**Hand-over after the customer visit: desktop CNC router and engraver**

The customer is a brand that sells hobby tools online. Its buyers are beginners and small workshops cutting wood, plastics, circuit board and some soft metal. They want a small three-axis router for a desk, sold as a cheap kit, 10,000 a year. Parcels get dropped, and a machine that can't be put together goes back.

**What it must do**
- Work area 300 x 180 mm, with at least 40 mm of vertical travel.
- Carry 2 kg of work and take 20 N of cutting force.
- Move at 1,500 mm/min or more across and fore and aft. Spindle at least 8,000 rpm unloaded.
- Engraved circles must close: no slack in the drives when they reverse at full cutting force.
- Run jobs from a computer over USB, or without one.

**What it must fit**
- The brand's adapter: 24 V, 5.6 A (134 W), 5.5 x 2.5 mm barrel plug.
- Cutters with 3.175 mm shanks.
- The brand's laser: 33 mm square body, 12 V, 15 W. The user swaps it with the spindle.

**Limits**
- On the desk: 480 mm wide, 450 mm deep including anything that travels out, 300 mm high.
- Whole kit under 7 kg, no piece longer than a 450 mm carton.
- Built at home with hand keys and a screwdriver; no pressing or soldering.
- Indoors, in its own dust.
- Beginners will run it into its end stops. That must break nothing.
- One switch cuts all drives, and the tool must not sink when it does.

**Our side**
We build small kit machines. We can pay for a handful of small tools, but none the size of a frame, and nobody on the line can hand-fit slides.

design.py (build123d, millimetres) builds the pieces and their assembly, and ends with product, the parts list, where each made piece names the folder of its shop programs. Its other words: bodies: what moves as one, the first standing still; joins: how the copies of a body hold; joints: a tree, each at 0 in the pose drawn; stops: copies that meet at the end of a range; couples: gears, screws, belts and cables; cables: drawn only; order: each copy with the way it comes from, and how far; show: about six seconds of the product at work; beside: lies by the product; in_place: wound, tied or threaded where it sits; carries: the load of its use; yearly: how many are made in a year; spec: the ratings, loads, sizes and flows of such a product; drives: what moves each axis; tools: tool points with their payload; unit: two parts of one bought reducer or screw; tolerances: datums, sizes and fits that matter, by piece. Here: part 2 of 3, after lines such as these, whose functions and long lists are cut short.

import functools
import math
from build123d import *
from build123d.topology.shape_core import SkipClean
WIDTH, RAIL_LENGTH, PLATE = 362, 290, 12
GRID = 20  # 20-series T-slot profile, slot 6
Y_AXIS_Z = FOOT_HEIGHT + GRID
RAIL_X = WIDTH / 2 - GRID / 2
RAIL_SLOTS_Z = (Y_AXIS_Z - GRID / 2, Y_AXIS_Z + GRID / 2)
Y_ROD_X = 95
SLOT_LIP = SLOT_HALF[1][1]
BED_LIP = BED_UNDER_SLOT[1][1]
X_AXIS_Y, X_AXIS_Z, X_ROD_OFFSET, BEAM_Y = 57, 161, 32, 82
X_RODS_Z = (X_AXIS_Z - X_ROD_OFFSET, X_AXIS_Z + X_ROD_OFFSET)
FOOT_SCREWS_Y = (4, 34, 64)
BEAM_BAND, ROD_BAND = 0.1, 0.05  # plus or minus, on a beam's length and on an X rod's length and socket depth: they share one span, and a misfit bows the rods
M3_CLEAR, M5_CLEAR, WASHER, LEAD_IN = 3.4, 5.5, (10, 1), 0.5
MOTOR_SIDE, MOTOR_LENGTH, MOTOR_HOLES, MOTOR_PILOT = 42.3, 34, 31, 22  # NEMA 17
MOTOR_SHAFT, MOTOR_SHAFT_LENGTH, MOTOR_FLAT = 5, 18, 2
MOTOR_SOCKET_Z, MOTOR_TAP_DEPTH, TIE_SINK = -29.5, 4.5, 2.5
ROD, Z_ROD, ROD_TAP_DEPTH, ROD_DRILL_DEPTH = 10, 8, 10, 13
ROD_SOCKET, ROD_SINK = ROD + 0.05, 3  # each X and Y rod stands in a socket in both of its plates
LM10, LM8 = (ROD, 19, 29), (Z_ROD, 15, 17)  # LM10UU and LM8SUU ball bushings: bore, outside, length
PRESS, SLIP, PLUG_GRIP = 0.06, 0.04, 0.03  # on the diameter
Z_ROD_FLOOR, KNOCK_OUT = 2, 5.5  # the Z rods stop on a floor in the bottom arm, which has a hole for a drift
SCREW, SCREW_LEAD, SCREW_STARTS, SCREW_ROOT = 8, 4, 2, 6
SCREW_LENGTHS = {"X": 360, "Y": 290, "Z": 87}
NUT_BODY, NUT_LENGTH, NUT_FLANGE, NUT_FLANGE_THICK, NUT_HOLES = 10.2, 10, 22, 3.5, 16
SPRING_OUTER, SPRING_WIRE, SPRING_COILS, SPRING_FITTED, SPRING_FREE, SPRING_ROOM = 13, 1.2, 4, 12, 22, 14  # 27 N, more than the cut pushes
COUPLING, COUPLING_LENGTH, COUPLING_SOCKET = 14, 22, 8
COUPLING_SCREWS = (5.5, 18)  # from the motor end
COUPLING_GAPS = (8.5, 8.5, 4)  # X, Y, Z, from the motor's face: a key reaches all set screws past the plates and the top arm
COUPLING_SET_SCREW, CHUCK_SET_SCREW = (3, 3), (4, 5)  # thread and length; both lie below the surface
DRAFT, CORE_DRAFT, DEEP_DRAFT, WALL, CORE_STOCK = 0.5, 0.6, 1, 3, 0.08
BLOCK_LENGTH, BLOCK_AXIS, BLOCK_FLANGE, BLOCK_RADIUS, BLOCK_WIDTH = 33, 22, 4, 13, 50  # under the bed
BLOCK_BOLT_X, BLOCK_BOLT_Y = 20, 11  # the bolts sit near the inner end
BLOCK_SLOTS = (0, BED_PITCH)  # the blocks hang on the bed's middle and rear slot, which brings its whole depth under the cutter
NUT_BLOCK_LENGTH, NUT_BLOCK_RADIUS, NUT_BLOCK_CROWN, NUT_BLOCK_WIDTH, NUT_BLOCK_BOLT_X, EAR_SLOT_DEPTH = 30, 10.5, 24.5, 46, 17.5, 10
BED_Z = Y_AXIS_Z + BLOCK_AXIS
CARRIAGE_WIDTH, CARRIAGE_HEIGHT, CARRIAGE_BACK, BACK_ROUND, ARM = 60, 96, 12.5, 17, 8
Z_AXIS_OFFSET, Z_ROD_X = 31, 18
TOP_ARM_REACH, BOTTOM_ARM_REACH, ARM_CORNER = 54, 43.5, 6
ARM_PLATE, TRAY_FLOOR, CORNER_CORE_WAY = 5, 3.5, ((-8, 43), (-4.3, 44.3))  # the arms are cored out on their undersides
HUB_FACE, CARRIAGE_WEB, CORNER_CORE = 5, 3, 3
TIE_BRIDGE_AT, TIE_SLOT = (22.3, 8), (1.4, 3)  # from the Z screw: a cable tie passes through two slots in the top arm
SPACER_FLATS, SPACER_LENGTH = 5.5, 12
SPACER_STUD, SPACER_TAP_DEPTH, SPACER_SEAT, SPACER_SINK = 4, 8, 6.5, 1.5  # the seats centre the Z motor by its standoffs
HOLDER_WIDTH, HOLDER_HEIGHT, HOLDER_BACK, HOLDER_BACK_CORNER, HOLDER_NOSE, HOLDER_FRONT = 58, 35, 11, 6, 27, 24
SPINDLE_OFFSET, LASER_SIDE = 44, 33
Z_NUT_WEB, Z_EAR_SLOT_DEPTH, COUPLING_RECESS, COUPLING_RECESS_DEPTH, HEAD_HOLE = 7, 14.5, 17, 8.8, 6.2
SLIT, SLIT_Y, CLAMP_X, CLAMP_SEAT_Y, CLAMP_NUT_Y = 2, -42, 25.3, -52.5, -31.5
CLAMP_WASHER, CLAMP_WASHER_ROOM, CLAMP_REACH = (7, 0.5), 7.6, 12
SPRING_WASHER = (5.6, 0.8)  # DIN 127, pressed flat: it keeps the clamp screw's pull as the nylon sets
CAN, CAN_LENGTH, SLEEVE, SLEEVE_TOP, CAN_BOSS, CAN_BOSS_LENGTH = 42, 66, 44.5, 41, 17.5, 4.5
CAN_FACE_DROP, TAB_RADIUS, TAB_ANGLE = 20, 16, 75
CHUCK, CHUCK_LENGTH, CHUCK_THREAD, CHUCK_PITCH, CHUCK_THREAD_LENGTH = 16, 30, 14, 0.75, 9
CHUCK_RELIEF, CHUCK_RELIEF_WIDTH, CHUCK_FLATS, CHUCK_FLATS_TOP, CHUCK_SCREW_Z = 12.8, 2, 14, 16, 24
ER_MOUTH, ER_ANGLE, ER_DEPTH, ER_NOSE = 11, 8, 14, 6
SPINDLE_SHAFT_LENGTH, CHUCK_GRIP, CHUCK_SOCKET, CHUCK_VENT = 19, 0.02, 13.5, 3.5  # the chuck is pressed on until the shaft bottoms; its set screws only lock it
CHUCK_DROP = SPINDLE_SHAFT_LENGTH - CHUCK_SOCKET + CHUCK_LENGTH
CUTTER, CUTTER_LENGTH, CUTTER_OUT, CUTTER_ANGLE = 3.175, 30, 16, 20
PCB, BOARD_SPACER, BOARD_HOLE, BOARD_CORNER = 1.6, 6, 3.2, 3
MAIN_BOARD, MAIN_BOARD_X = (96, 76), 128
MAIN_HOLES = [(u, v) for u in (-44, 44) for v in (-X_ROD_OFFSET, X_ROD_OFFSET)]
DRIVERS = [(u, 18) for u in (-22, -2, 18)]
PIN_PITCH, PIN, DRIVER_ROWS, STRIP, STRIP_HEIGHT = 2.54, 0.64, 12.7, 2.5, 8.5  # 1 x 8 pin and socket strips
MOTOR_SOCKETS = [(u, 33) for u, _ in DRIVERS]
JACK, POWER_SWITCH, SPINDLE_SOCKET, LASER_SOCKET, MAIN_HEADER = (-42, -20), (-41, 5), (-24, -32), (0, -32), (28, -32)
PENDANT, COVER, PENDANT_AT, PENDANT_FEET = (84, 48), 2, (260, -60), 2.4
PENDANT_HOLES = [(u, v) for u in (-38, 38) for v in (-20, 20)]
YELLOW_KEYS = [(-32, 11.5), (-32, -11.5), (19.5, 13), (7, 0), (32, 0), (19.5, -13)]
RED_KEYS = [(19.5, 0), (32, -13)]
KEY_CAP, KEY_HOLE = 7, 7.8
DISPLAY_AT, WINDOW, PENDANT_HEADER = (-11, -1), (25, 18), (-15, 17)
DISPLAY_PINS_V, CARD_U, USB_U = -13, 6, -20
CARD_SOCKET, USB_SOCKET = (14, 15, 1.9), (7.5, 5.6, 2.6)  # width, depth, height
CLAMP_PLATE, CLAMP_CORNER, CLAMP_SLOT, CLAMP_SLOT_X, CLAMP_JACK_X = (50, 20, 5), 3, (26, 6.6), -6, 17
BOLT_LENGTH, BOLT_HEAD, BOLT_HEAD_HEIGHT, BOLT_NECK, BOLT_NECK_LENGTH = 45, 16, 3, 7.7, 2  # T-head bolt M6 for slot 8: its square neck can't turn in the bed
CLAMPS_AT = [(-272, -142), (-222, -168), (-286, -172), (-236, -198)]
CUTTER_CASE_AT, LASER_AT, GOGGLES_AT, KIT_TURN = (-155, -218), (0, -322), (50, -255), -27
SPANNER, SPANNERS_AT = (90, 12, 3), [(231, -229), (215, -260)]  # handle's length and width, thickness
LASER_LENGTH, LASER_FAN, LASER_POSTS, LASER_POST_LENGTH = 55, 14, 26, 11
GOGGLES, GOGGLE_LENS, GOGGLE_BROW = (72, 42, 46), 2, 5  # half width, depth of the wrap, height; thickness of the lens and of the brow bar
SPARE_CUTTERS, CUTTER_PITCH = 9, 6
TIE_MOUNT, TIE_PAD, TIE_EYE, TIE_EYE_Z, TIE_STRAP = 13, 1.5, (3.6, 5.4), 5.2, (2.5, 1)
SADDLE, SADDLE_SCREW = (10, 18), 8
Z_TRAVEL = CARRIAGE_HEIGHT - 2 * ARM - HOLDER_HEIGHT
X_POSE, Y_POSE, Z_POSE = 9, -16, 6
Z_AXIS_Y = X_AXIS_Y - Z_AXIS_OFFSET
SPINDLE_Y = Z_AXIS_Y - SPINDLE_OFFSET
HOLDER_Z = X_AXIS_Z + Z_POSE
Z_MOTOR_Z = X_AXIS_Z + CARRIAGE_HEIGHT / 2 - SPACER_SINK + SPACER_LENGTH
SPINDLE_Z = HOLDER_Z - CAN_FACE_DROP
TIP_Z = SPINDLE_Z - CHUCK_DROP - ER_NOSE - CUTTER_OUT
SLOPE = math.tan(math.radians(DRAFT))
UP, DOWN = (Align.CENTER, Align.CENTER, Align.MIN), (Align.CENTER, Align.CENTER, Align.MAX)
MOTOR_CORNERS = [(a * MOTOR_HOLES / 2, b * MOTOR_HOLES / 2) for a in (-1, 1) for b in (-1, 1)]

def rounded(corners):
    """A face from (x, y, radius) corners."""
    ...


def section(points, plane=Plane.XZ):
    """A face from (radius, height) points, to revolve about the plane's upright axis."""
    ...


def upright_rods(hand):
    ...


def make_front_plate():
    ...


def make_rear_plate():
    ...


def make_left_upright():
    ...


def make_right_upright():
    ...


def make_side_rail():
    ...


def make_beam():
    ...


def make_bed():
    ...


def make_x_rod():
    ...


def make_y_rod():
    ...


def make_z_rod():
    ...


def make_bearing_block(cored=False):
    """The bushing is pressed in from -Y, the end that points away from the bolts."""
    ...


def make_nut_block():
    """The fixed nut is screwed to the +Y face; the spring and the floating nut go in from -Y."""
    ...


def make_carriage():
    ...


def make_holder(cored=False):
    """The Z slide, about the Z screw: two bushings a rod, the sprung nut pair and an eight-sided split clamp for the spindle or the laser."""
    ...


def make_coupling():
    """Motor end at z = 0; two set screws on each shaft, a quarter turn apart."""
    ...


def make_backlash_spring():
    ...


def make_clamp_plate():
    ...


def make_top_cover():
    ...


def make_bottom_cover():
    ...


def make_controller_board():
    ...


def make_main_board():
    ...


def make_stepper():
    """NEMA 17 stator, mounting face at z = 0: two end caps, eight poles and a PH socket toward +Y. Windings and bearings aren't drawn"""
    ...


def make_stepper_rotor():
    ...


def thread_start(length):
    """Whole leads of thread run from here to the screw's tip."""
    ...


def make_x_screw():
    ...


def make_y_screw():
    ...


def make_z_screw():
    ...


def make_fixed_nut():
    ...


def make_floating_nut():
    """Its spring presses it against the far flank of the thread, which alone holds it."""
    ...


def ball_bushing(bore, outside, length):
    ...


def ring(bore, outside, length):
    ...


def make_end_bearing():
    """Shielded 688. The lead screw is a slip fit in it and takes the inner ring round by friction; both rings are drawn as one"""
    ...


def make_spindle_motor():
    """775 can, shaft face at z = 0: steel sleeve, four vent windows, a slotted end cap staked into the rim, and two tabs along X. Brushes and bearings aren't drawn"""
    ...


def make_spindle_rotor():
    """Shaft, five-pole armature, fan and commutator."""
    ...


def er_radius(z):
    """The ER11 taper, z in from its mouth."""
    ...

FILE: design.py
def make_chuck():
    """Mouth at z = 0: ER11 taper and M14 x 0.75 nose, spanner flats, and a stepped bore that is tight on the 5 mm motor shaft."""
    r, thread, relief, shoulder = CHUCK / 2, CHUCK_THREAD / 2, CHUCK_RELIEF / 2, CHUCK_THREAD_LENGTH + CHUCK_RELIEF_WIDTH
    bore, floor = (MOTOR_SHAFT - CHUCK_GRIP) / 2, CHUCK_LENGTH - CHUCK_SOCKET
    with BuildPart() as chuck:
        revolve(section([(er_radius(0), 0), (thread - LEAD_IN, 0), (thread, LEAD_IN), (thread, CHUCK_THREAD_LENGTH), (relief, CHUCK_THREAD_LENGTH), (relief, shoulder),
                         (r, shoulder), (r, CHUCK_LENGTH), (bore, CHUCK_LENGTH), (bore, floor), (CHUCK_VENT / 2, floor), (CHUCK_VENT / 2, ER_DEPTH), (er_radius(ER_DEPTH), ER_DEPTH)]))
        chamfer(chuck.edges().filter_by(GeomType.CIRCLE).group_by(Axis.Z)[-1], LEAD_IN)
        with Locations([(s * (CHUCK_FLATS / 2 + 1), 0, CHUCK_FLATS_TOP) for s in (-1, 1)]):
            Box(2, CHUCK, CHUCK_FLATS_TOP - CHUCK_THREAD_LENGTH, align=DOWN, mode=Mode.SUBTRACT)
        with Locations((0, 0, CHUCK_SCREW_Z)):
            Cylinder(CHUCK_SET_SCREW[0] / 2, 2 * CHUCK, rotation=(0, 90, 0), mode=Mode.SUBTRACT)
    return chuck.part


def make_collet():
    """ER11 collet, gauge line at z = 0, slit three times from each end and drawn closed on the cutter."""
    bore = CUTTER / 2 - 0.01
    with BuildPart() as collet:
        revolve(section([(bore, -ER_NOSE), (4.1, -ER_NOSE), (5.5, -3.5), (4.75, -3.5), (4.75, -1.8), (er_radius(-1.8), -1.8), (er_radius(12), 12), (bore, 12)]))
        for z, start in ((-ER_NOSE, 0), (-3, 60)):
            with Locations((0, 0, z)):
                with PolarLocations(4, 3, start):
                    Box(6, 0.3, 15, align=UP, mode=Mode.SUBTRACT)
    return collet.part


def make_collet_nut():
    with BuildPart() as nut:
        revolve(section([(4.1, -ER_NOSE), (8.3, -ER_NOSE), (9.5, -5), (9.5, 6.5), (9, 7), (CHUCK_THREAD / 2, 7), (CHUCK_THREAD / 2, -2), (6, -2), (6, -3.5), (5.5, -3.5)]))
        with BuildSketch(Plane.XY.offset(-ER_NOSE)):
            Circle(11)
            RegularPolygon(8.5, 6, major_radius=False, mode=Mode.SUBTRACT)
        extrude(amount=6.5, mode=Mode.SUBTRACT)
    return nut.part


def make_cutter():
    """V engraving cutter, tip at z = 0, ground to half its section to give the edge."""
    point = (CUTTER / 2 - 0.05) / math.tan(math.radians(CUTTER_ANGLE / 2))
    with BuildPart() as cutter:
        revolve(section([(0, 0), (0.05, 0), (CUTTER / 2, point), (CUTTER / 2, CUTTER_LENGTH), (0, CUTTER_LENGTH)]))
        Box(CUTTER, CUTTER, point + 2, align=(Align.CENTER, Align.MAX, Align.MIN), mode=Mode.SUBTRACT)
    return cutter.part


# ---------------------------------------------------------------- bought fasteners

def hex_socket(z, across, depth):
    with BuildSketch(Plane.XY.offset(z)) as socket:
        RegularPolygon(across / 2, 6, major_radius=False)
    extrude(socket.sketch, -depth, mode=Mode.SUBTRACT)


def shank(d, length):
    return [(0, -length), (0.38 * d, -length), (d / 2, 0.12 * d - length), (d / 2, 0)]


def cap_screw(d, length):
    head, key = {3: (5.5, 2.5), 5: (8.5, 4)}[d]
    with BuildPart() as screw:
        revolve(section([*shank(d, length), (head / 2, 0), (head / 2, 0.9 * d), (0.45 * head, d), (0, d)]))
        hex_socket(d, key, 0.55 * d)
    return screw.part


def washer_screw(d, length, *washers):
    """A cap screw with captive washers (outside, thickness), the lowest on z = 0. They are drawn as one with it"""
    with BuildPart() as screw:
        z = 0
        for outside, thick in washers:
            with Locations((0, 0, z)):
                Cylinder(outside / 2, thick, align=UP)
            z += thick
        add(Pos(0, 0, z) * cap_screw(d, length))
    return screw.part


def pan_screw(d, length, pointed=False):
    head, high = {2.9: (5.5, 2.4), 3: (5.6, 2.4), 5: (9.5, 3.7)}[d]
    stem = [(0, -length), (0.3, -length), (d / 2, 0.8 * d - length), (d / 2, 0)] if pointed else shank(d, length)
    with BuildPart() as screw:
        revolve(section([*stem, (head / 2, 0), (head / 2, 0.45 * high), (0.3 * head, high), (0, high)]))
        with BuildSketch(Plane.XY.offset(high)):
            Rectangle(0.55 * head, 0.13 * head)
            Rectangle(0.13 * head, 0.55 * head)
        extrude(amount=-0.6 * high, mode=Mode.SUBTRACT)
    return screw.part


def set_screw(d, length):
    with BuildPart() as screw:
        revolve(section([*shank(d, length), (0, 0)]))
        hex_socket(0, d / 2, 0.4 * d)
    return screw.part


def hex_nut(across, high, bore):
    with BuildPart() as nut:
        with BuildSketch():
            RegularPolygon(across / 2, 6, major_radius=False)
        extrude(amount=high)
        revolve(section([(0, 0), (across / 2, 0), (0.6 * across, 0.07 * across), (0.6 * across, high - 0.07 * across), (across / 2, high), (0, high)]), mode=Mode.INTERSECT)
        Hole(bore / 2)
    return nut.part


def make_motor_spacer():
    """Hexagon standoff: its stud below z = 0 goes into the motor, its far end is tapped."""
    with BuildPart() as spacer:
        with BuildSketch():
            RegularPolygon(SPACER_FLATS / 2, 6, major_radius=False)
        extrude(amount=SPACER_LENGTH)
        revolve(section([*shank(3, SPACER_STUD), (0, 0)]))
        with Locations((0, 0, SPACER_LENGTH)):
            Hole(1.5, SPACER_TAP_DEPTH)
    return spacer.part


def make_clamp_bolt():
    """T-head bolt M6: its head, long along Y, slides under the lips of a bed slot."""
    with BuildPart() as bolt:
        Box(BOLT_NECK, BOLT_HEAD, BOLT_HEAD_HEIGHT, align=UP)
        chamfer(bolt.edges().filter_by(Axis.X).group_by(Axis.Z)[-1], 1)
        Box(BOLT_NECK, BOLT_NECK, BOLT_NECK_LENGTH, align=DOWN)
        revolve(section([*shank(6, BOLT_LENGTH), (0, 0)]))
    return bolt.part


def make_wing_nut():
    with BuildPart() as nut:
        Cone(6, 4.8, 7.8, align=UP)
        extrude(Plane.XZ * rounded([(4, 2.8, 0), (15, 9, 2), (15, 15.6, 2), (9, 15.6, 2), (4, 7.8, 0)]), 1.2, both=True)
        mirror(about=Plane.YZ)
        Hole(3)
    return nut.part


def t_nut(thread, span, width, thick, neck):
    """Hammer nut, long along Y: its shoulders bear on z = 0 under the slot's lips, and its neck lets it turn a quarter."""
    with BuildPart() as nut:
        extrude(section([(-span / 2, 0), (-span / 2, -thick / 2), (thick / 2 - span / 2, -thick), (span / 2 - thick / 2, -thick), (span / 2, -thick / 2), (span / 2, 0)], Plane.YZ), width / 2, both=True)
        extrude(rounded([(a * width / 2, b * width / 2, 0.48 * width * (a == b)) for a, b in ((1, 1), (-1, 1), (-1, -1), (1, -1))]), neck, dir=(0, 0, 1))
        Hole(thread / 2)
    return nut.part


# ---------------------------------------------------------------- bought electrical parts

XH, VH, IDC = (12.4, 5.8, 7), (8, 8, 9), (17.8, 8.9, 9)  # JST XH-4, JST VH-2 and 2 x 4 box header: length, width, height
SOCKET_WALL, SOCKET_FLOOR = 0.9, 2
CORE_PITCH, XH_PITCH, PH_PITCH, VH_PITCH = 1.27, 2.5, 2, 3.96


def socket(length, width, height):
    """A shrouded header with a keyway in one wall."""
    with BuildPart() as header:
        Box(length, width, height, align=UP)
        with Locations((0, 0, SOCKET_FLOOR)):
            Box(length - 2 * SOCKET_WALL, width - 2 * SOCKET_WALL, height, align=UP, mode=Mode.SUBTRACT)
            Box(3.4, width, height, align=(Align.CENTER, Align.MAX, Align.MIN), mode=Mode.SUBTRACT)
    return header.part


def plug(length, width, height, grip=3):
    """The keyed plug for that header, seated."""
    with BuildPart() as housing:
        with Locations((0, 0, SOCKET_FLOOR)):
            Box(length - 2 * SOCKET_WALL, width - 2 * SOCKET_WALL + PLUG_GRIP, height - SOCKET_FLOOR + grip, align=UP)
            chamfer(housing.edges().group_by(Axis.Z)[0], 0.3)
            Box(3, width / 2, height - SOCKET_FLOOR, align=(Align.CENTER, Align.MAX, Align.MIN))
        with Locations((0, 0, height + grip)):
            Box(length, width, grip / 2, align=DOWN)
    return housing.part


def make_stepper_plug():
    """JST PH-6 plug, pointing to -z from the socket's mouth."""
    with BuildPart() as housing:
        Box(14, 4.6 + PLUG_GRIP, 6, align=DOWN)
        chamfer(housing.edges().group_by(Axis.Z)[0], 0.3)
        Box(15, 4.6, 2, align=UP)
    return housing.part


def make_tab_receptacle():
    """Push-on terminal with its crimp barrel, on a tab that ends at z = 0."""
    with BuildPart() as terminal:
        with Locations((0, 0, 1)):
            Box(1.6, 5, 7, align=DOWN)
            Cylinder(1.3, 4, align=UP)
        Box(0.6 - PLUG_GRIP, 4, 7, align=DOWN, mode=Mode.SUBTRACT)
    return terminal.part


def make_driver_socket():
    with BuildPart() as strip:
        Box(STRIP, 8 * PIN_PITCH, STRIP_HEIGHT, align=UP)
        with Locations((0, 0, STRIP_HEIGHT)):
            with GridLocations(0, PIN_PITCH, 1, 8):
                Box(PIN - PLUG_GRIP, PIN, 6.5, align=DOWN, mode=Mode.SUBTRACT)
    return strip.part


def make_driver_module():
    """Plug-in A4988 carrier, its pins below z = 0, with the chip and the current trimmer."""
    with BuildPart() as module:
        with GridLocations(DRIVER_ROWS, 0, 2, 1):
            Box(STRIP, 8 * PIN_PITCH, STRIP, align=UP)
        with GridLocations(DRIVER_ROWS, PIN_PITCH, 2, 8):
            Box(PIN, PIN, 6, align=DOWN)
        with Locations((0, 0, STRIP)):
            Box(DRIVER_ROWS + STRIP, 8 * PIN_PITCH, PCB, align=UP)
        with Locations((0, 0, STRIP + PCB)):
            Box(5, 5, 0.9, align=UP)
            with Locations((3, -7.5)):
                Cylinder(1.5, 1.5, align=UP)
    return module.part


def closed_tie():
    """Adds a closed tie with its head toward +Y on top of a mount; the leads pass along X."""
    with BuildSketch(Plane.YZ) as loop:
        with Locations((0, TIE_EYE_Z)):
            RectangleRounded(TIE_EYE[0] + 2 * TIE_STRAP[1], TIE_EYE[1] + 2 * TIE_STRAP[1], 1.4)
            RectangleRounded(*TIE_EYE, 0.4, mode=Mode.SUBTRACT)
    extrude(loop.sketch, TIE_STRAP[0] / 2, both=True)
    with Locations((0, TIE_EYE[0] / 2 + 0.5, TIE_PAD)):
        Box(4.5, 3.5, 4, align=(Align.CENTER, Align.MIN, Align.MIN))


def make_cable_tie():
    """A self-adhesive mount, for a lead that doesn't move."""
    with BuildPart() as tie:
        with BuildSketch():
            RectangleRounded(TIE_MOUNT, TIE_MOUNT, 1)
        extrude(amount=TIE_PAD)
        closed_tie()
    return tie.part


def make_cable_saddle():
    """A screw-down mount, the fixed end of the moving loop."""
    with BuildPart() as saddle:
        with BuildSketch():
            with Locations((0, (SADDLE[1] - SADDLE[0]) / 2 + 1 - SADDLE_SCREW)):
                RectangleRounded(*SADDLE, 2)
            with Locations((0, -SADDLE_SCREW)):
                Circle(BOARD_HOLE / 2, mode=Mode.SUBTRACT)
        extrude(amount=TIE_PAD)
        closed_tie()
    return saddle.part


def make_carriage_tie():
    """A tie round the leads, which pass along Y above z = 0, and round the bridge in the carriage's top arm below it."""
    width, thick = TIE_STRAP
    eye = (TIE_EYE[1] + 0.2, TIE_EYE[0] + ARM_PLATE)
    with BuildPart() as tie:
        with BuildSketch(Plane.XZ):
            with Locations((0, (TIE_EYE[0] - ARM_PLATE) / 2)):
                RectangleRounded(eye[0] + 2 * thick, eye[1] + 2 * thick, thick)
                Rectangle(*eye, mode=Mode.SUBTRACT)
        extrude(amount=width / 2, both=True)
        with Locations((1, 0, TIE_EYE[0])):
            Box(4, 4.5, 3.5, align=UP)
    return tie.part


def make_heat_sink():
    with BuildPart() as sink:
        Box(9, 9, 5, align=UP)
        with Locations((0, 0, 1.2)):
            with GridLocations(2, 0, 4, 1):
                Box(1.1, 9, 4, align=UP, mode=Mode.SUBTRACT)
    return sink.part


def make_power_jack():
    """5.5 x 2.5 barrel socket, mouth toward -X."""
    with BuildPart() as jack:
        Box(13, 9, 10, align=UP)
        with BuildSketch(Plane.YZ.offset(-6.5)):
            with Locations((0, 5.5)):
                Circle(3)
                Circle(1.25, mode=Mode.SUBTRACT)
        extrude(amount=9.5, mode=Mode.SUBTRACT)
    return jack.part


def make_power_switch():
    with BuildPart() as switch:
        Box(9, 14, 10, align=UP)
        extrude(section([(-5, 10), (5, 10), (5, 10.6), (0, 11.2), (-5, 13)], Plane.YZ), 3, both=True)
    return switch.part


def make_key():
    """6 mm tactile switch with its round cap."""
    with BuildPart() as key:
        Box(6, 6, 3.5, align=UP)
        Cylinder(1.7, 5, align=UP)
        with Locations((0, 0, 5)):
            Cylinder(KEY_CAP / 2, 5.5, align=UP)
        fillet(key.edges().group_by(Axis.Z)[-1], 0.8)
    return key.part


def edge_socket(width, depth, height):
    """A shelled socket on a board's edge: its mouth is at y = 0, its body toward +Y."""
    with BuildPart() as shell:
        Box(width, depth, height, align=(Align.CENTER, Align.MIN, Align.MIN))
        with Locations((0, 0, height / 2)):
            Box(width - 0.6, depth - 1, height - 0.6, align=(Align.CENTER, Align.MIN, Align.CENTER), mode=Mode.SUBTRACT)
    return shell.part


def make_display():
    """0.96 inch OLED module, pins down, on its pin strip and a foam pad."""
    with BuildPart() as display:
        with Locations((0, DISPLAY_PINS_V), (0, 8)):
            Box(10, 2.5, 2.5, align=UP)
        with Locations((0, -2, 2.5)):
            Box(27, 26, 1.2, align=UP)
        with Locations((0, 0, 3.7)):
            Box(26.7, 19.3, 1.8, align=UP)
    return display.part


def make_laser_module():
    """Finned 33 mm body along Z between two slotted end plates, with the focusing barrel below."""
    with BuildPart() as laser:
        with BuildSketch():
            RectangleRounded(LASER_SIDE, LASER_SIDE, 1)
            with GridLocations(LASER_SIDE, 4, 2, 6):
                Rectangle(10, 2, mode=Mode.SUBTRACT)
        extrude(amount=LASER_LENGTH)
        with BuildSketch(Plane.XY, Plane.XY.offset(LASER_LENGTH - 4)):
            RectangleRounded(LASER_SIDE, LASER_SIDE, 1)
            with GridLocations(LASER_SIDE - 6, 4, 2, 6):
                Rectangle(4, 2, mode=Mode.SUBTRACT)
        extrude(amount=4)
        Cylinder(7, 9, align=DOWN)
        with Locations((0, 0, -9)):
            Cylinder(3, 3, align=UP, mode=Mode.SUBTRACT)
    return laser.part


def make_laser_fan():
    """The laser's fan, and over it on four posts the driver board with its three-pin socket."""
    board = LASER_FAN + LASER_POST_LENGTH
    with BuildPart() as fan:
        with BuildSketch():
            RectangleRounded(LASER_SIDE, LASER_SIDE, 3)
        extrude(amount=LASER_FAN)
        with BuildSketch(Plane.XY.offset(LASER_FAN)):
            Circle(14)
            Circle(7, mode=Mode.SUBTRACT)
            with PolarLocations(11, 7):
                Rectangle(12, 1.5, rotation=25, mode=Mode.SUBTRACT)
        extrude(amount=-8, mode=Mode.SUBTRACT)
        with BuildSketch(Plane.XY.offset(LASER_FAN)):
            with GridLocations(LASER_POSTS, LASER_POSTS, 2, 2):
                RegularPolygon(2.5, 6)
        extrude(amount=LASER_POST_LENGTH)
        with BuildSketch(Plane.XY.offset(board)):
            RectangleRounded(LASER_SIDE, LASER_SIDE, 3)
        extrude(amount=PCB)
        with Locations((0, 0, board + PCB)):
            with GridLocations(LASER_POSTS, LASER_POSTS, 2, 2):
                Cone(2.7, 2, 2, align=UP)
            with Locations((0, LASER_SIDE / 2 - 4)):
                add(socket(XH[0] - XH_PITCH, *XH[1:]))
    return fan.part


def goggle_band(thickness):
    """The wrap round the face, seen from above; the wearer is toward +Y."""
    half, depth, _ = GOGGLES
    with BuildSketch() as band:
        Ellipse(half, depth)
        Ellipse(half - thickness, depth - thickness, mode=Mode.SUBTRACT)
        Rectangle(2 * half + 2, depth + 1, align=(Align.CENTER, Align.MAX), mode=Mode.INTERSECT)
    return band.sketch


def make_goggle_lens():
    """One wrap-round filter with a notch for the nose, standing on its lower edge."""
    half, depth, high = GOGGLES
    right = [(5, 27, 3), (19, 0, 8), (half - 9, 0, 10), (half + 1, 20, 0), (half + 1, high, 0)]
    with BuildPart() as lens:
        extrude(goggle_band(GOGGLE_LENS), high)
        extrude(Plane.XZ * rounded(right + [(-x, z, r) for x, z, r in right[::-1]]), depth + 1, both=True, mode=Mode.INTERSECT)
    return lens.part


def make_goggle_frame():
    """The brow bar, and two temples folded behind the lens with their tips on the floor."""
    half, _, high = GOGGLES
    top = high + GOGGLE_BROW
    temple = [(half, top, 0), (half, top - 9, 0), (-22, 19, 20), (-46, 0, 0), (-54, 0, 0), (-25, 25, 24)]
    with BuildPart() as frame:
        extrude(Plane.XY.offset(high) * goggle_band(GOGGLE_BROW), GOGGLE_BROW)
        for side, y in ((1, 5), (-1, 10)):
            with Locations((side * (half - GOGGLE_BROW / 2), 0, top)):
                Box(GOGGLE_BROW, y + 1.5, 9, align=(Align.CENTER, Align.MIN, Align.MAX))
            extrude(Plane.XZ.offset(-y) * rounded([(side * x, z, r) for x, z, r in temple]), 1.5, both=True)
    return frame.part


def make_spanner(across):
    """Flat open-ended spanner about its nut's axis, the handle toward -X."""
    with BuildPart() as spanner:
        with BuildSketch():
            Circle(across)
            Rectangle(*SPANNER[:2], align=(Align.MAX, Align.CENTER))
            with Locations((-0.6 * across, 0)):
                Rectangle(2 * across, across + 0.2, align=(Align.MIN, Align.CENTER), mode=Mode.SUBTRACT)
        extrude(amount=SPANNER[2])
    return spanner.part


def make_cutter_case():
    with BuildPart() as case:
        with BuildSketch():
            RectangleRounded((SPARE_CUTTERS + 1) * CUTTER_PITCH + 2, 46, 2)
        extrude(amount=7)
        with Locations((0, 0, 1)):
            with GridLocations(CUTTER_PITCH, 0, SPARE_CUTTERS + 1, 1):
                Box(5, 43, 7, align=UP, mode=Mode.SUBTRACT)
    return case.part


def make_cutter_cap():
    with BuildPart() as cap:
        with Locations((0, 0, -2)):
            Cylinder(2.4, 22, align=UP)
        fillet(cap.edges().group_by(Axis.Z)[0], 1.5)
        Cylinder((CUTTER - PLUG_GRIP) / 2, 20, align=UP, mode=Mode.SUBTRACT)
    return cap.part


# ---------------------------------------------------------------- places

def at(origin, z_dir=(0, 0, 1), x_dir=None):
    """The place whose Z points along z_dir."""
    return Plane(origin, x_dir or ((0, 1, 0) if z_dir[0] else (1, 0, 0)), z_dir).location


def in_mesh(screw, nut, length):
    """The screw's place, turned until its thread lies in the nut's."""
    seen = Plane(screw.inverse() * nut)
    return screw * Rot(0, 0, math.degrees(math.atan2(seen.x_dir.Y, seen.x_dir.X)) - 360 * (seen.origin.Z - thread_start(length)) / SCREW_LEAD)


FLIP = Rot(180, 0, 0)
OUTER_X, OUTER_Y = WIDTH / 2 + PLATE, RAIL_LENGTH / 2 + PLATE
motors = [at((OUTER_X, X_AXIS_Y, X_AXIS_Z), (-1, 0, 0), (0, 0, 1)), at((0, OUTER_Y, Y_AXIS_Z), (0, -1, 0), (0, 0, -1)), at((X_POSE, Z_AXIS_Y, Z_MOTOR_Z), (0, 0, -1), (-1, 0, 0))]  # X, Y, Z
rotors = [m * Rot(0, 0, turn) for m, turn in zip(motors, (225, 135, 270))]
couplings = [r * Pos(0, 0, gap) for r, gap in zip(rotors, COUPLING_GAPS)]
end_bearings = [at((-WIDTH / 2, X_AXIS_Y, X_AXIS_Z), (-1, 0, 0)), at((0, -RAIL_LENGTH / 2, Y_AXIS_Z), (0, -1, 0))]
rail_ends = [at((s * RAIL_X, e * OUTER_Y, z), (0, e, 0)) for e in (1, -1) for s in (-1, 1) for z in RAIL_SLOTS_Z]
beam_ends = [at((e * OUTER_X, BEAM_Y, z), (e, 0, 0)) for e in (-1, 1) for z in X_RODS_Z]
rod_ends = [at((s * Y_ROD_X, e * OUTER_Y, Y_AXIS_Z), (0, e, 0)) for e in (1, -1) for s in (-1, 1)] + [at((e * OUTER_X, X_AXIS_Y, z), (e, 0, 0)) for e in (-1, 1) for z in X_RODS_Z]
foot_bolts = [at((e * OUTER_X, y, z), (e, 0, 0)) for e in (-1, 1) for z in RAIL_SLOTS_Z for y in FOOT_SCREWS_Y]
blocks = [at((s * Y_ROD_X, Y_POSE + slot + e * BLOCK_BOLT_Y, BED_Z), (0, 0, -1), (e, 0, 0)) for e, slot in zip((-1, 1), BLOCK_SLOTS) for s in (-1, 1)]
nut_block = at((0, Y_POSE, BED_Z), (0, 0, -1), (-1, 0, 0))
block_bolts = [b * Pos(s * BLOCK_BOLT_X, BLOCK_BOLT_Y) for b in blocks for s in (-1, 1)] + [nut_block * Pos(s * NUT_BLOCK_BOLT_X, 0) for s in (-1, 1)]
nut_seats = [at((X_POSE + HUB_FACE, X_AXIS_Y, X_AXIS_Z), (1, 0, 0), (0, 0, 1)), at((0, Y_POSE + NUT_BLOCK_LENGTH / 2, Y_AXIS_Z), (0, 1, 0), (0, 0, 1)),
             at((X_POSE, Z_AXIS_Y, HOLDER_Z - HOLDER_HEIGHT / 2 + NUT_FLANGE_THICK), (0, 0, -1), (0, 1, 0))]  # X, Y, Z
spring_seats = [n * Pos(0, 0, -web) * FLIP for n, web in zip(nut_seats, (NUT_LENGTH, NUT_LENGTH, Z_NUT_WEB))]
floating_nuts = [p * Pos(0, 0, SPRING_FITTED) * Rot(0, 0, turn) for p, turn in zip(spring_seats, (90, 0, 0))]
screws = [c * Pos(0, 0, COUPLING_LENGTH - COUPLING_SOCKET) for c in couplings]
holder = Pos(X_POSE, Z_AXIS_Y, HOLDER_Z)
spindle = Pos(X_POSE, SPINDLE_Y, SPINDLE_Z) * Rot(0, 0, TAB_ANGLE + 180)
chuck_mouth = spindle * Pos(0, 0, -CHUCK_DROP)
tabs = [spindle * Pos(s * TAB_RADIUS, 0, CAN_LENGTH + 7) for s in (-1, 1)]
main_board = at((MAIN_BOARD_X, BEAM_Y + GRID / 2 + BOARD_SPACER, X_AXIS_Z), (0, 1, 0), (-1, 0, 0))
main_top = main_board * Pos(0, 0, PCB)
pendant = Pos(*PENDANT_AT, PENDANT_FEET) * Rot(0, 0, -90)
pendant_board = pendant * Pos(0, 0, COVER + BOARD_SPACER)
pendant_top = pendant_board * Pos(0, 0, PCB)
headers = [main_top * Pos(*MAIN_HEADER), pendant_top * Pos(*PENDANT_HEADER)]
stepper_plugs = [m * at((0, MOTOR_SIDE / 2 + 6, MOTOR_SOCKET_Z), (0, 1, 0)) for m in motors]
ties = [at((WIDTH / 2, 134, Y_AXIS_Z), (1, 0, 0)), at((132, OUTER_Y, 34), (0, 1, 0), (-1, 0, 0))]  # on the right rail and the rear plate
saddle = at((34, BEAM_Y + GRID / 2, X_RODS_Z[1] - SADDLE_SCREW), (0, 1, 0))  # behind the top beam
carriage_tie = Pos(X_POSE + TIE_BRIDGE_AT[0], Z_AXIS_Y + TIE_BRIDGE_AT[1], X_AXIS_Z + CARRIAGE_HEIGHT / 2 - 0.3)
clamps = [Pos(x, y, BOLT_HEAD_HEIGHT + BOLT_NECK_LENGTH) * Rot(0, 0, KIT_TURN + 180 * (n % 2)) for n, (x, y) in enumerate(CLAMPS_AT)]
cutter_case = Pos(*CUTTER_CASE_AT) * Rot(0, 0, KIT_TURN)
spanners = [Pos(*p) * Rot(0, 0, KIT_TURN) for p in SPANNERS_AT]
spares = [cutter_case * at(((n - SPARE_CUTTERS / 2) * CUTTER_PITCH, 17 * (-1) ** n, 3.4), (0, -(-1) ** n, 0)) for n in range(SPARE_CUTTERS)]
laser = Pos(*LASER_AT, LASER_SIDE / 2) * Rot(0, 0, KIT_TURN + 15) * at((0, 0, 0), (1, 0, 0))
goggles = Pos(*GOGGLES_AT) * Rot(0, 0, KIT_TURN + 10)

if __name__ == "__main__":
    side_rail, beam, x_rod, y_rod, z_rod = make_side_rail(), make_beam(), make_x_rod(), make_y_rod(), make_z_rod()
    bearing_block, coupling, motor_spacer, spring, clamp_plate = make_bearing_block(), make_coupling(), make_motor_spacer(), make_backlash_spring(), make_clamp_plate()
    stepper, rotor, fixed_nut, floating_nut, cutter = make_stepper(), make_stepper_rotor(), make_fixed_nut(), make_floating_nut(), make_cutter()
    lm10, lm8, end_bearing = ball_bushing(*LM10), ball_bushing(*LM8), make_end_bearing()
    m5x25, m5x18, m5x12 = (washer_screw(5, length, WASHER) for length in (25, 18, 12))
    m3x16, m3x12, m3x10, m3x6 = (cap_screw(3, length) for length in (16, 12, 10, 6))
    tie_screw, nut_screw, cover_screw, jack_screw = pan_screw(3, MOTOR_LENGTH - TIE_SINK - MOTOR_TAP_DEPTH), pan_screw(2.9, 9.5, pointed=True), pan_screw(3, 20), pan_screw(5, 40)
    m3x3, m4x5, m3_nut, clamp_bolt, wing_nut = set_screw(*COUPLING_SET_SCREW), set_screw(*CHUCK_SET_SCREW), hex_nut(5.5, 2.4, 3), make_clamp_bolt(), make_wing_nut()
    rail_nut, board_nut, bed_nut = t_nut(5, 10, 5.9, 2.9, 1.3), t_nut(3, 10, 5.9, 2.9, 1.3), t_nut(5, 16, 7.8, 4.5, 1.5)
    board_spacer, cover_spacer = ring(BOARD_HOLE, 9, BOARD_SPACER), ring(BOARD_HOLE, 6, BOARD_SPACER)
    xh_socket, xh_plug, idc_socket, idc_plug, stepper_plug = socket(*XH), plug(*XH), socket(*IDC), plug(*IDC, 5), make_stepper_plug()
    driver, heat_sink, key, receptacle, cutter_cap = make_driver_module(), make_heat_sink(), make_key(), make_tab_receptacle(), make_cutter_cap()
    driver_socket, cable_tie = make_driver_socket(), make_cable_tie()
    across = [Rot(0, 90, 0), Rot(0, -90, 0)]
    under_arm = SPACER_LENGTH - SPACER_SINK + ARM_PLATE + (TOP_ARM_REACH - Z_AXIS_OFFSET + 2) * SLOPE
    coupling_screws = [Pos(0, 0, z) * way * Pos(0, 0, r + COUPLING_SET_SCREW[1])
                       for z, radii in zip(COUPLING_SCREWS, ((MOTOR_FLAT, (MOTOR_SHAFT - SLIP) / 2), [(SCREW - SLIP) / 2] * 2)) for way, r in zip((Rot(0, 90, 0), Rot(-90, 0, 0)), radii)]

    assembly = Compound(children=[
        at((0, -OUTER_Y, 0), (0, 1, 0), (-1, 0, 0)) * make_front_plate(),  # Front plate-1
        at((0, OUTER_Y, 0), (0, -1, 0)) * make_rear_plate(),  # Rear plate-1
        *[at((s * RAIL_X, 0, Y_AXIS_Z), (0, -1, 0)) * side_rail for s in (-1, 1)],  # Side rail
        at((-OUTER_X, 0, 0), (1, 0, 0)) * make_left_upright(),  # Left upright-1
        at((OUTER_X, 0, 0), (-1, 0, 0), (0, -1, 0)) * make_right_upright(),  # Right upright-1
        *[at((0, BEAM_Y, z), (1, 0, 0)) * beam for z in X_RODS_Z],  # Beam
        *[at((0, X_AXIS_Y, z), (1, 0, 0)) * x_rod for z in X_RODS_Z],  # X rod
        *[at((s * Y_ROD_X, 0, Y_AXIS_Z), (0, 1, 0)) * y_rod for s in (-1, 1)],  # Y rod
        *[p * m5x25 for p in rail_ends + beam_ends],  # Profile screw
        *[p * m5x18 for p in rod_ends + foot_bolts],  # Plate screw
        *[p * Pos(0, 0, -PLATE - SLOT_LIP) * rail_nut for p in foot_bolts],  # Rail nut
        *[p * end_bearing for p in end_bearings],  # End bearing
        Pos(0, Y_POSE, BED_Z) * make_bed(),  # Bed-1
        *[p * bearing_block for p in blocks],  # Bearing block
        nut_block * make_nut_block(),  # Nut block-1
        *[p * Pos(0, 0, BLOCK_FLANGE) * m5x12 for p in block_bolts],  # Block screw
        *[p * Pos(0, 0, -BED_LIP) * bed_nut for p in block_bolts],  # Bed nut
        *[p * at((0, (LM10[2] - BLOCK_LENGTH) / 2, BLOCK_AXIS), (0, 1, 0)) * lm10 for p in blocks],  # Bushing
        *[at((X_POSE + CARRIAGE_WIDTH / 2 - n * LM10[2], X_AXIS_Y, z), (1, 0, 0)) * lm10 for n in (1.5, 0.5) for z in X_RODS_Z],  # Bushing
        Pos(X_POSE, X_AXIS_Y, X_AXIS_Z) * make_carriage(),  # Carriage-1
        *[Pos(X_POSE + s * Z_ROD_X, Z_AXIS_Y, X_AXIS_Z + Z_ROD_FLOOR / 2) * z_rod for s in (-1, 1)],  # Z rod
        *[motors[2] * Pos(*c) * motor_spacer for c in MOTOR_CORNERS],  # Motor spacer
        holder * make_holder(),  # Holder-1
        *[holder * Pos(s * Z_ROD_X, 0, HOLDER_HEIGHT / 2 - n * LM8[2]) * lm8 for n in (1.5, 0.5) for s in (-1, 1)],  # Z bushing
        holder * at((CLAMP_X, CLAMP_SEAT_Y, 0), (0, -1, 0)) * washer_screw(3, 25, CLAMP_WASHER, SPRING_WASHER),  # Clamp screw-1
        holder * at((CLAMP_X, CLAMP_NUT_Y, 0), (0, 1, 0)) * m3_nut,  # Clamp nut-1
        *[m * stepper for m in motors],  # Stepper
        *[p * rotor for p in rotors],  # Stepper rotor
        *[m * Pos(*c, TIE_SINK - MOTOR_LENGTH) * FLIP * tie_screw for m in motors for c in MOTOR_CORNERS],  # Tie screw
        *[m * Pos(*c, PLATE) * m3x16 for m in motors[:2] for c in MOTOR_CORNERS],  # Motor screw
        *[motors[2] * Pos(a, b, under_arm + b * SLOPE) * m3x10 for a, b in MOTOR_CORNERS],  # Z motor screw
        *[p * coupling for p in couplings],  # Coupling
        *[c * p * m3x3 for c in couplings for p in coupling_screws],  # Coupling screw
        in_mesh(screws[0], floating_nuts[0], SCREW_LENGTHS["X"]) * make_x_screw(),  # X lead screw-1
        in_mesh(screws[1], floating_nuts[1], SCREW_LENGTHS["Y"]) * make_y_screw(),  # Y lead screw-1
        in_mesh(screws[2], floating_nuts[2], SCREW_LENGTHS["Z"]) * make_z_screw(),  # Z lead screw-1
        *[p * fixed_nut for p in nut_seats],  # Fixed nut
        *[p * Pos(s * NUT_HOLES / 2, 0, NUT_FLANGE_THICK) * nut_screw for p in nut_seats for s in (-1, 1)],  # Nut screw
        *[p * spring for p in spring_seats],  # Backlash spring
        *[p * floating_nut for p in floating_nuts],  # Floating nut
        spindle * make_spindle_motor(),  # Spindle motor-1
        spindle * make_spindle_rotor(),  # Spindle rotor-1
        chuck_mouth * make_chuck(),  # Chuck-1
        *[chuck_mouth * Pos(0, 0, CHUCK_SCREW_Z) * way * Pos(0, 0, MOTOR_SHAFT / 2 + CHUCK_SET_SCREW[1]) * m4x5 for way in across],  # Chuck screw
        chuck_mouth * make_collet(),  # Collet-1
        chuck_mouth * make_collet_nut(),  # Collet nut-1
        Pos(X_POSE, SPINDLE_Y, TIP_Z) * cutter,  # Cutter-1
        *[p * receptacle for p in tabs],  # Tab receptacle
        main_board * make_main_board(),  # Main board-1
        *[main_board * Pos(*h, -BOARD_SPACER) * board_spacer for h in MAIN_HOLES],  # Board spacer
        *[main_top * Pos(*h) * m3x12 for h in MAIN_HOLES],  # Board screw
        *[main_board * Pos(*h, -BOARD_SPACER - SLOT_LIP) * board_nut for h in MAIN_HOLES],  # Board nut
        *[main_top * Pos(u + s * DRIVER_ROWS / 2, v) * driver_socket for u, v in DRIVERS for s in (-1, 1)],  # Driver socket
        *[main_top * Pos(*p, STRIP_HEIGHT) * driver for p in DRIVERS],  # Driver module
        *[main_top * Pos(*p, STRIP_HEIGHT + STRIP + PCB + 0.9) * heat_sink for p in DRIVERS],  # Heat sink
        *[main_top * Pos(*p) * xh_socket for p in MOTOR_SOCKETS],  # Motor socket
        *[main_top * Pos(*p) * xh_plug for p in MOTOR_SOCKETS],  # Motor plug
        *[p * stepper_plug for p in stepper_plugs],  # Stepper plug
        main_top * Pos(*SPINDLE_SOCKET) * socket(*VH),  # Spindle socket-1
        main_top * Pos(*SPINDLE_SOCKET) * plug(*VH),  # Spindle plug-1
        main_top * Pos(*JACK) * make_power_jack(),  # Power jack-1
        main_top * Pos(*POWER_SWITCH) * make_power_switch(),  # Power switch-1
        main_top * Pos(*LASER_SOCKET) * socket(XH[0] - XH_PITCH, *XH[1:]),  # Laser socket-1
        *[p * idc_socket for p in headers],  # Ribbon header
        *[p * idc_plug for p in headers],  # Ribbon plug
        *[p * cable_tie for p in ties],  # Cable tie

        saddle * make_cable_saddle(),  # Cable saddle-1
        saddle * Pos(0, -SADDLE_SCREW, TIE_PAD) * m3x6,  # Saddle screw-1
        saddle * Pos(0, -SADDLE_SCREW, -SLOT_LIP) * board_nut,  # Board nut-5
        carriage_tie * make_carriage_tie(),  # Carriage tie-1
        pendant * make_bottom_cover(),  # Bottom cover-1
        pendant_board * make_controller_board(),  # Controller board-1
        pendant_top * Pos(0, 0, BOARD_SPACER) * make_top_cover(),  # Top cover-1
        *[level * Pos(*h) * cover_spacer for level in (pendant * Pos(0, 0, COVER), pendant_top) for h in PENDANT_HOLES],  # Cover spacer
        *[pendant_top * Pos(*h, BOARD_SPACER + COVER) * cover_screw for h in PENDANT_HOLES],  # Cover screw
        *[pendant * Pos(*h, -PENDANT_FEET) * m3_nut for h in PENDANT_HOLES],  # Cover nut
        *[pendant_top * Pos(*p) * key for p in YELLOW_KEYS],  # Yellow key
        *[pendant_top * Pos(*p) * key for p in RED_KEYS],  # Red key
        pendant_top * Pos(*DISPLAY_AT) * make_display(),  # Display-1
        pendant_top * Pos(CARD_U, PENDANT[1] / 2) * Rot(0, 0, 180) * edge_socket(*CARD_SOCKET),  # Card socket-1
        pendant_top * Pos(USB_U, -PENDANT[1] / 2) * edge_socket(*USB_SOCKET),  # USB socket-1
        *[p * clamp_plate for p in clamps],  # Clamp plate
        *[p * Pos(CLAMP_SLOT_X - 6, 0, -BOLT_NECK_LENGTH) * FLIP * clamp_bolt for p in clamps],  # Clamp bolt
        *[p * Pos(CLAMP_SLOT_X - 6, 0, CLAMP_PLATE[2]) * wing_nut for p in clamps],  # Wing nut
        *[p * Pos(CLAMP_JACK_X, 0, 40 - BOLT_HEAD_HEIGHT - BOLT_NECK_LENGTH) * jack_screw for p in clamps],  # Jack screw
        cutter_case * make_cutter_case(),  # Cutter case-1
        *[p * cutter for p in spares],  # Cutter
        *[p * cutter_cap for p in spares],  # Cutter cap
        laser * make_laser_module(),  # Laser module-1
        laser * Pos(0, 0, LASER_LENGTH) * make_laser_fan(),  # Laser fan-1
        goggles * make_goggle_lens(),  # Goggle lens-1
        goggles * make_goggle_frame(),  # Goggle frame-1
        spanners[0] * make_spanner(CHUCK_FLATS),  # Chuck spanner-1
        spanners[1] * make_spanner(17),  # Nut spanner-1
    ])


# ---------------------------------------------------------------- product

def copies(name, first, last=None):
    """Name-1 to Name-first, or Name-first to Name-last."""
    return [f"{name}-{n}" for n in (range(1, first + 1) if last is None else range(first, last + 1))]


def made(folder, material, finish, **more):
    return {"folder": folder, "material": material, "finish": finish, **more}


def bought(name, finish, material, grams, **more):
    return {"bought": name, "finish": finish, "material": material, "grams": grams, **more}


def tapped(d, pitch, start, end, male=False):
    return {"male": male, "d": d, "pitch": pitch, "from": list(start), "to": list(end)}


def put(names, way=None, travel=30):
    names = [names] if isinstance(names, str) else names
    return {"put": names, "from": list(way), "travel": travel} if way else {"put": names}


def group(name, *steps):
    return {"group": name, "steps": list(steps)}


def heading(place, way=(0, 0, 1)):
    return [round(v, 4) for v in (place * Pos(*way)).position - place.position]


def lead(body, place, point=(0, 0, 0), way=(0, 0, 1)):
    """Where a cable leaves or enters a plug."""
    return [body, [round(v, 2) for v in (place * Pos(*point)).position], heading(place, way)]


def alongside(way, aside):
    """The points of one core of a flat lead, so far to the right of its way."""
    return [[body, [round(v, 2) for v in Vector(point) + Vector(along).cross(Vector(ABOVE)).normalized() * aside], list(along)] for body, point, along in way]


def tied(body, place, lift=0, way=1):
    """The point of a lead in a tie mount, so far above the eye's middle."""
    return lead(body, Pos(0, 0, lift) * place, (0, 0, TIE_EYE_Z), (way, 0, 0))


def on_carriage(y, lift):
    """The point of a lead that runs forward through the carriage's tie, so far behind it and above the arm."""
    return lead("carriage", carriage_tie, (0, y, lift), (0, -1, 0))


# The Y lead goes round by the right rail, clear of the bed and its work. The leads to the carriage hang in a loop behind the gantry,
# long enough for the whole X travel, between a saddle screwed to the top beam and a tie through the carriage's top arm
MOTOR_WAYS = [
    [("frame", (168, 128, 194), (1, 0, -0.1)), ("frame", (206, 118, 178), (0.7, -0.5, -0.5))],
    [("frame", (134, 138, 180), (0.2, 0.2, -1)), ("frame", (160, 130, 104), (0.6, -0.3, -1)), ("frame", (187, 118, 44), (0.15, 0.1, -1)), tied("frame", ties[0]),
     ("frame", (181, 167, 26), (-1, 0.6, 0.1)), tied("frame", ties[1]), ("frame", (76, 178, 30), (-1, 0.4, -0.2))],
    [("frame", (98, 131, 193), (-1, 0, -0.1)), ("frame", (68, 114, 188), (-1, -0.9, -0.2)), tied("frame", saddle, 1.1, -1), ("frame", (15, 114, 183), (0, 1, -0.3)), ("frame", (42, 148, 169), (1, 0.1, 0)),
     ("carriage", (60, 126, 194), (-0.1, -1, 0.9)), ("carriage", (39, 84, 217), (-0.35, -1, 0)), on_carriage(16, 3), on_carriage(0, 2.9), ("carriage", (40, 22, 216), (1, -0.2, 0.4)),
     ("carriage", (47, 40, 227), (-0.2, 1, 0.5)), ("carriage", (24, 71, 246), (-1, 0.3, 0.3))]]
SPINDLE_WAY = [("frame", (142, 149, 135), (-1, 0.3, 0.5)), ("frame", (96, 137, 173), (-1, -0.6, 0.6)), ("frame", (68, 114, 184), (-1, -0.9, 0.1)), tied("frame", saddle, -0.7, -1),
               ("frame", (14, 114, 180), (0, 1, -0.4)), ("frame", (43, 153, 164), (1, 0.1, 0)), ("carriage", (67, 126, 191), (-0.1, -1, 0.9)), ("carriage", (41, 84, 214), (-0.4, -1, 0)),
               on_carriage(16, 1.2), on_carriage(0, 1.2), ("carriage", (35, 12, 214), (0.15, -1, 0.6)), ("holder", (28, -12, 246), (-0.7, -0.6, 0.6))]
RIBBON_WAY = [("frame", (134, 138, 110), (0.8, 0.1, -0.5)), ("frame", (236, 108, 14), (0.6, -0.7, -0.3)), ("frame", (296, -14, 34), (0.1, -1, 0.3)), ("frame", (287, -42, 40), (-1, -0.4, -0.1))]
PH_PINS = (1, 3, 4, 6)
STEPPER = "NEMA 17 stepper motor 42 x 34, 1.8 deg, 1.33 A, 0.25 N m"
SPINDLE = "775 brushed DC spindle motor 24 V 100 W 10000 rpm"
SCREW_SET = "Tr8x4 (P2) rolled stainless lead screw set with brass nuts"
GOGGLE_SET = "laser safety goggles for 450 nm, OD 5, EN 207"
LASER = "diode laser module 33 x 33, 450 nm, 12 V 15 W with driver and fan"
LEFT, RIGHT, FRONT, REAR, BELOW, ABOVE = (-1, 0, 0), (1, 0, 0), (0, -1, 0), (0, 1, 0), (0, 0, -1), (0, 0, 1)
AXES = ("X", "Y", "Z")
Z_TOP = Z_TRAVEL / 2 - Z_POSE + (CARRIAGE_WIDTH / 2 - WALL - 0.5) * math.tan(math.radians(DEEP_DRAFT))  # at the top arm's skirts
THRUST = 120  # N: 0.25 N m on a 4 mm lead at 30%
END_FACE = 3.4  # from its screw's axis to where a beam or a rod bears on the upright
BOARD_PARTS = [*copies("Driver socket", 6), *copies("Motor socket", 3), "Spindle socket-1", "Laser socket-1", "Power jack-1", "Power switch-1", "Ribbon header-1"]


def drive_parts(n):
    return [f"Stepper rotor-{n}", f"Coupling-{n}", *copies("Coupling screw", 4 * n - 3, 4 * n), f"{AXES[n - 1]} lead screw-1"]


def set_screws(n, end):
    """The two set screws of coupling n, on the motor's shaft (0) or on the lead screw (1)."""
    return [put(f"Coupling screw-{4 * n - 3 + 2 * end + k}", heading(couplings[n - 1], way), 12) for k, way in enumerate((RIGHT, REAR))]


def motor_steps(n):
    """A stepper with its coupling."""
    return [put([f"Stepper-{n}", f"Stepper rotor-{n}", *copies("Tie screw", 4 * n - 3, 4 * n)]), put(f"Coupling-{n}", heading(motors[n - 1])), *set_screws(n, 0)]


def block_fasteners(n):
    """Block n's two screws, with their T-nuts run on loosely."""
    return [put(copies("Block screw", 2 * n - 1, 2 * n), BELOW, 40), put(copies("Bed nut", 2 * n - 1, 2 * n), ABOVE)]


def foot_fasteners(n, outside, inside):
    """Upright n's six screws, with their T-nuts run on loosely."""
    return [put(copies("Plate screw", 6 * n + 3, 6 * n + 8), outside), put(copies("Rail nut", 6 * n - 5, 6 * n), inside)]


def bolt_up(way, profile_screws, rod_screws):
    """The screws through one plate into the ends of its profiles and rods."""
    return put([f"Profile screw-{n}" for n in profile_screws] + [f"Plate screw-{n}" for n in rod_screws], way)


def held(datums, band, *faces):
    """Plane faces, each by a point on it, that keep their distance from the first datum."""
    return {"datums": [list(point) for point in datums], "features": [{"at": list(point), "place": band} for point in faces]}


def with_washer(length, grams):
    return bought(f"socket cap screw M5x{length} with captive washer, ISO 10644", "zinc steel", "steel", grams, threads=[tapped(5, 0.8, (0, 0, 0), (0, 0, WASHER[1] - length), male=True)])


product = {
    "name": "Desktop CNC router",
    "yearly": 10000,
    "pieces": {
        "Front plate": made("front_plate", "phenolic laminate", "#23272d plastic"),
        "Rear plate": made("rear_plate", "phenolic laminate", "#23272d plastic"),
        "Left upright": made("left_upright", "phenolic laminate", "#23272d plastic"),
        "Right upright": made("right_upright", "phenolic laminate", "#23272d plastic"),
        "Side rail": made("side_rail", "aluminium 6063-T6", "black anodised"),
        "Beam": made("beam", "aluminium 6063-T6", "black anodised"),
        "Bed": made("bed", "aluminium 6063-T6", "aluminium"),
        "X rod": made("x_rod", "hardened shaft steel", "chrome"),
        "Y rod": made("y_rod", "hardened shaft steel", "chrome"),
        "Z rod": made("z_rod", "hardened shaft steel", "chrome"),
        "Bearing block": made("bearing_block", "PA6-GF30", "black plastic"),
        "Nut block": made("nut_block", "PA6-GF30", "black plastic"),
        "Carriage": made("carriage", "PA6-GF30", "black plastic"),
        "Holder": made("holder", "PA6-GF30", "black plastic"),
        "Coupling": made("coupling", "aluminium 6061-T6", "#2a3fc4 anodised"),
        "Backlash spring": made("backlash_spring", "stainless steel 304", "stainless steel"),
        "Clamp plate": made("clamp_plate", "structural steel S355", "zinc steel"),
        "Top cover": made("top_cover", "acrylic", "#e0bb62 plastic"),
        "Bottom cover": made("bottom_cover", "acrylic", "#e0bb62 plastic"),
        "Main board": made("main_board", "FR4", "black plastic"),
        "Controller board": made("controller_board", "FR4", "green plastic"),
        "Stepper": bought(STEPPER, "black paint", "steel", 174, threads=[tapped(3, 0.5, (*c, 0), (*c, -MOTOR_TAP_DEPTH)) for c in MOTOR_CORNERS]),
        "Stepper rotor": bought(STEPPER, "steel", "steel", 40),
        "Tie screw": bought(STEPPER, "zinc steel", "steel", 1.6),
        "Spindle motor": bought(SPINDLE, "zinc steel", "steel", 230),
        "Spindle rotor": bought(SPINDLE, "steel", "steel", 120),
        "X lead screw": bought(SCREW_SET, "stainless steel", "stainless steel", 111),
        "Y lead screw": bought(SCREW_SET, "stainless steel", "stainless steel", 89),
        "Z lead screw": bought(SCREW_SET, "stainless steel", "stainless steel", 27),
        "Fixed nut": bought(SCREW_SET, "brass", "brass", 8),
        "Floating nut": bought(SCREW_SET, "brass", "brass", 8),
        "Bushing": bought("LM10UU linear ball bearing 10 x 19 x 29", "steel", "steel", 29),
        "Z bushing": bought("LM8SUU linear ball bearing 8 x 15 x 17", "steel", "steel", 10),
        "End bearing": {"bought": "BEARING 688"},
        "Chuck": bought("ER11 motor chuck 16 x 30, for a 5 mm shaft", "steel", "steel", 30,
                        threads=[tapped(CHUCK_THREAD, CHUCK_PITCH, (0, 0, 0), (0, 0, CHUCK_THREAD_LENGTH), male=True),
                                 tapped(CHUCK_SET_SCREW[0], 0.7, (CHUCK / 2, 0, CHUCK_SCREW_Z), (-CHUCK / 2, 0, CHUCK_SCREW_Z))]),
        "Collet": bought("ER11 collet 3.175, DIN 6499", "steel", "spring steel", 8),
        "Collet nut": bought("ER11-A collet nut M14x0.75", "blackened steel", "steel", 13, threads=[tapped(CHUCK_THREAD, CHUCK_PITCH, (0, 0, -2), (0, 0, 7))]),
        "Cutter": bought("carbide V engraving cutter 20 deg, 0.1 tip, 3.175 shank", "steel", "tungsten carbide", 2.5),
        "Profile screw": with_washer(25, 5.4),
        "Plate screw": with_washer(18, 4.4),
        "Block screw": with_washer(12, 3.6),
        "Motor screw": {"bought": "ISO4762 M3x16", "finish": "zinc steel"},
        "Z motor screw": {"bought": "ISO4762 M3x10", "finish": "zinc steel"},
        "Motor spacer": bought("hexagon standoff M3 x 12, male and female", "brass", "brass", 2.3,
                               threads=[tapped(3, 0.5, (0, 0, 0), (0, 0, -SPACER_STUD), male=True), tapped(3, 0.5, (0, 0, SPACER_LENGTH), (0, 0, SPACER_LENGTH - SPACER_TAP_DEPTH))]),
        # Tightened to 0.35 N m it pulls 580 N: 22 MPa under its washer, 40 MPa in the ring's 4.3 mm wall behind the laser's notch. The spindle needs 100 N.
        "Clamp screw": bought("socket cap screw M3x25 with captive spring and plain washers, DIN 6900", "zinc steel", "steel", 1.8,
                              threads=[tapped(3, 0.5, (0, 0, 0), (0, 0, CLAMP_WASHER[1] + SPRING_WASHER[1] - 25), male=True)]),
        "Clamp nut": {"bought": "ISO4032 M3"},
        "Board screw": {"bought": "ISO4762 M3x12", "finish": "zinc steel"},
        "Saddle screw": {"bought": "ISO4762 M3x6", "finish": "zinc steel"},
        "Nut screw": {"bought": "TAPPING 2.9x9.5"},
        "Coupling screw": {"bought": "ISO4026 M3x3"},
        "Chuck screw": {"bought": "ISO4026 M4x5"},
        "Cover screw": {"bought": "ISO7045 M3x20"},
        "Cover nut": {"bought": "ISO4032 M3"},
        "Rail nut": bought("hammer T-nut M5, slot 6", "nickel", "steel", 1.2, threads=[tapped(5, 0.8, (0, 0, 1.3), (0, 0, -2.9))]),
        "Board nut": bought("hammer T-nut M3, slot 6", "nickel", "steel", 1.4, threads=[tapped(3, 0.5, (0, 0, 1.3), (0, 0, -2.9))]),
        "Bed nut": bought("hammer T-nut M5, slot 8", "nickel", "steel", 4, threads=[tapped(5, 0.8, (0, 0, 1.5), (0, 0, -4.5))]),
        "Board spacer": bought("nylon spacer 3.2 x 9 x 6", "black plastic", "nylon", 0.4),
        "Cover spacer": bought("nylon spacer 3.2 x 6 x 6", "white plastic", "nylon", 0.15),
        "Driver socket": bought("socket strip 1 x 8, 2.54, 3 A", "black plastic", "PBT", 0.6),
        "Driver module": bought("A4988 stepper driver module 35 V 2 A", "#b02020 plastic", "FR4", 3),
        "Heat sink": bought("self-adhesive heat sink 9 x 9 x 5", "aluminium", "aluminium", 0.7),
        "Motor socket": bought("JST XH 4-pin header 3 A", "white plastic", "nylon", 0.4),
        "Motor plug": bought("JST XH 4-pin plug 3 A", "white plastic", "nylon", 0.4),
        "Stepper plug": bought("JST PH 6-pin plug 2 A", "white plastic", "nylon", 0.3),
        "Spindle socket": bought("JST VH 2-pin header 10 A", "white plastic", "nylon", 0.7),
        "Spindle plug": bought("JST VH 2-pin plug 10 A", "white plastic", "nylon", 0.8),
        "Tab receptacle": bought("push-on crimp terminal 4.8, 10 A", "brass", "brass", 0.4),
        "Power jack": bought("DC barrel jack 5.5 x 2.5, 24 V 8 A", "black plastic", "nylon", 2),
        "Power switch": bought("PCB rocker switch 30 V 8 A", "#c0281e plastic", "nylon", 2),
        "Laser socket": bought("JST XH 3-pin header 3 A", "white plastic", "nylon", 0.3),
        "Card socket": bought("microSD card socket 14 x 15 x 1.9, surface mount", "nickel", "steel", 1.2),
        "USB socket": bought("USB Micro-B socket, surface mount", "nickel", "steel", 0.4),
        "Ribbon header": bought("IDC box header 2 x 4, 2.54", "black plastic", "PBT", 1),
        "Ribbon plug": bought("IDC ribbon plug 2 x 4, 2.54", "black plastic", "PBT", 1.2),
        "Yellow key": bought("tactile switch 6 x 6 with yellow cap", "#f0c81e plastic", "nylon", 0.5),
        "Red key": bought("tactile switch 6 x 6 with red cap", "#d8302a plastic", "nylon", 0.5),
        "Display": bought("OLED display module 0.96 inch, I2C, 3.3 V", "#101018 plastic", "glass", 4),
        "Cable tie": bought("self-adhesive cable tie mount 13 x 13 with 2.5 tie", "black plastic", "nylon", 0.4),
        "Cable saddle": bought("screw-down cable tie mount M3 with 2.5 tie", "black plastic", "nylon", 0.5),
        "Carriage tie": bought("cable tie 2.5 x 100", "black plastic", "nylon", 0.2),
        "Clamp bolt": bought("T-head bolt M6x45, slot 8", "zinc steel", "steel", 13, threads=[tapped(6, 1, (0, 0, -BOLT_NECK_LENGTH), (0, 0, -BOLT_LENGTH), male=True)]),
        "Wing nut": {"bought": "DIN315 M6"},
        "Jack screw": {"bought": "ISO7045 M5x40"},
        "Cutter case": bought("ten-place cutter case", "clear", "polystyrene", 7),
        "Cutter cap": bought("cutter tip cap 3.175", "#2446d0 plastic", "PVC", 0.3),
        "Laser module": bought(LASER, "#58b4dc paint", "aluminium", 110),
        "Laser fan": bought(LASER, "black plastic", "PBT", 20),
        "Goggle lens": bought(GOGGLE_SET, "#2ed62a plastic", "polycarbonate", 17),
        "Goggle frame": bought(GOGGLE_SET, "black plastic", "nylon", 11),
        "Chuck spanner": bought("flat open-ended spanner 14 mm, 3 mm thick", "zinc steel", "steel", 29),
        "Nut spanner": bought("flat open-ended spanner 17 mm, 3 mm thick", "zinc steel", "steel", 31),
    },
    "tolerances": {
        "Beam": held([(0, END_FACE, -WIDTH / 2), (GRID / 2, GRID / 4, 0), (GRID / 4, GRID / 2, 0)], BEAM_BAND, (0, END_FACE, WIDTH / 2)),
        "X rod": held([(0, END_FACE, -WIDTH / 2 - ROD_SINK), (ROD / 2, 0, 0)], ROD_BAND, (0, END_FACE, WIDTH / 2 + ROD_SINK)),
        **{name: held([(hand * BEAM_Y, X_AXIS_Z, PLATE), *[(hand * X_AXIS_Y, z, PLATE - ROD_SINK / 2) for z in (X_AXIS_Z, X_RODS_Z[0])]], ROD_BAND,
                      *[(u, v + END_FACE, PLATE - ROD_SINK) for u, v in upright_rods(hand)]) for name, hand in (("Left upright", 1), ("Right upright", -1))},
    },
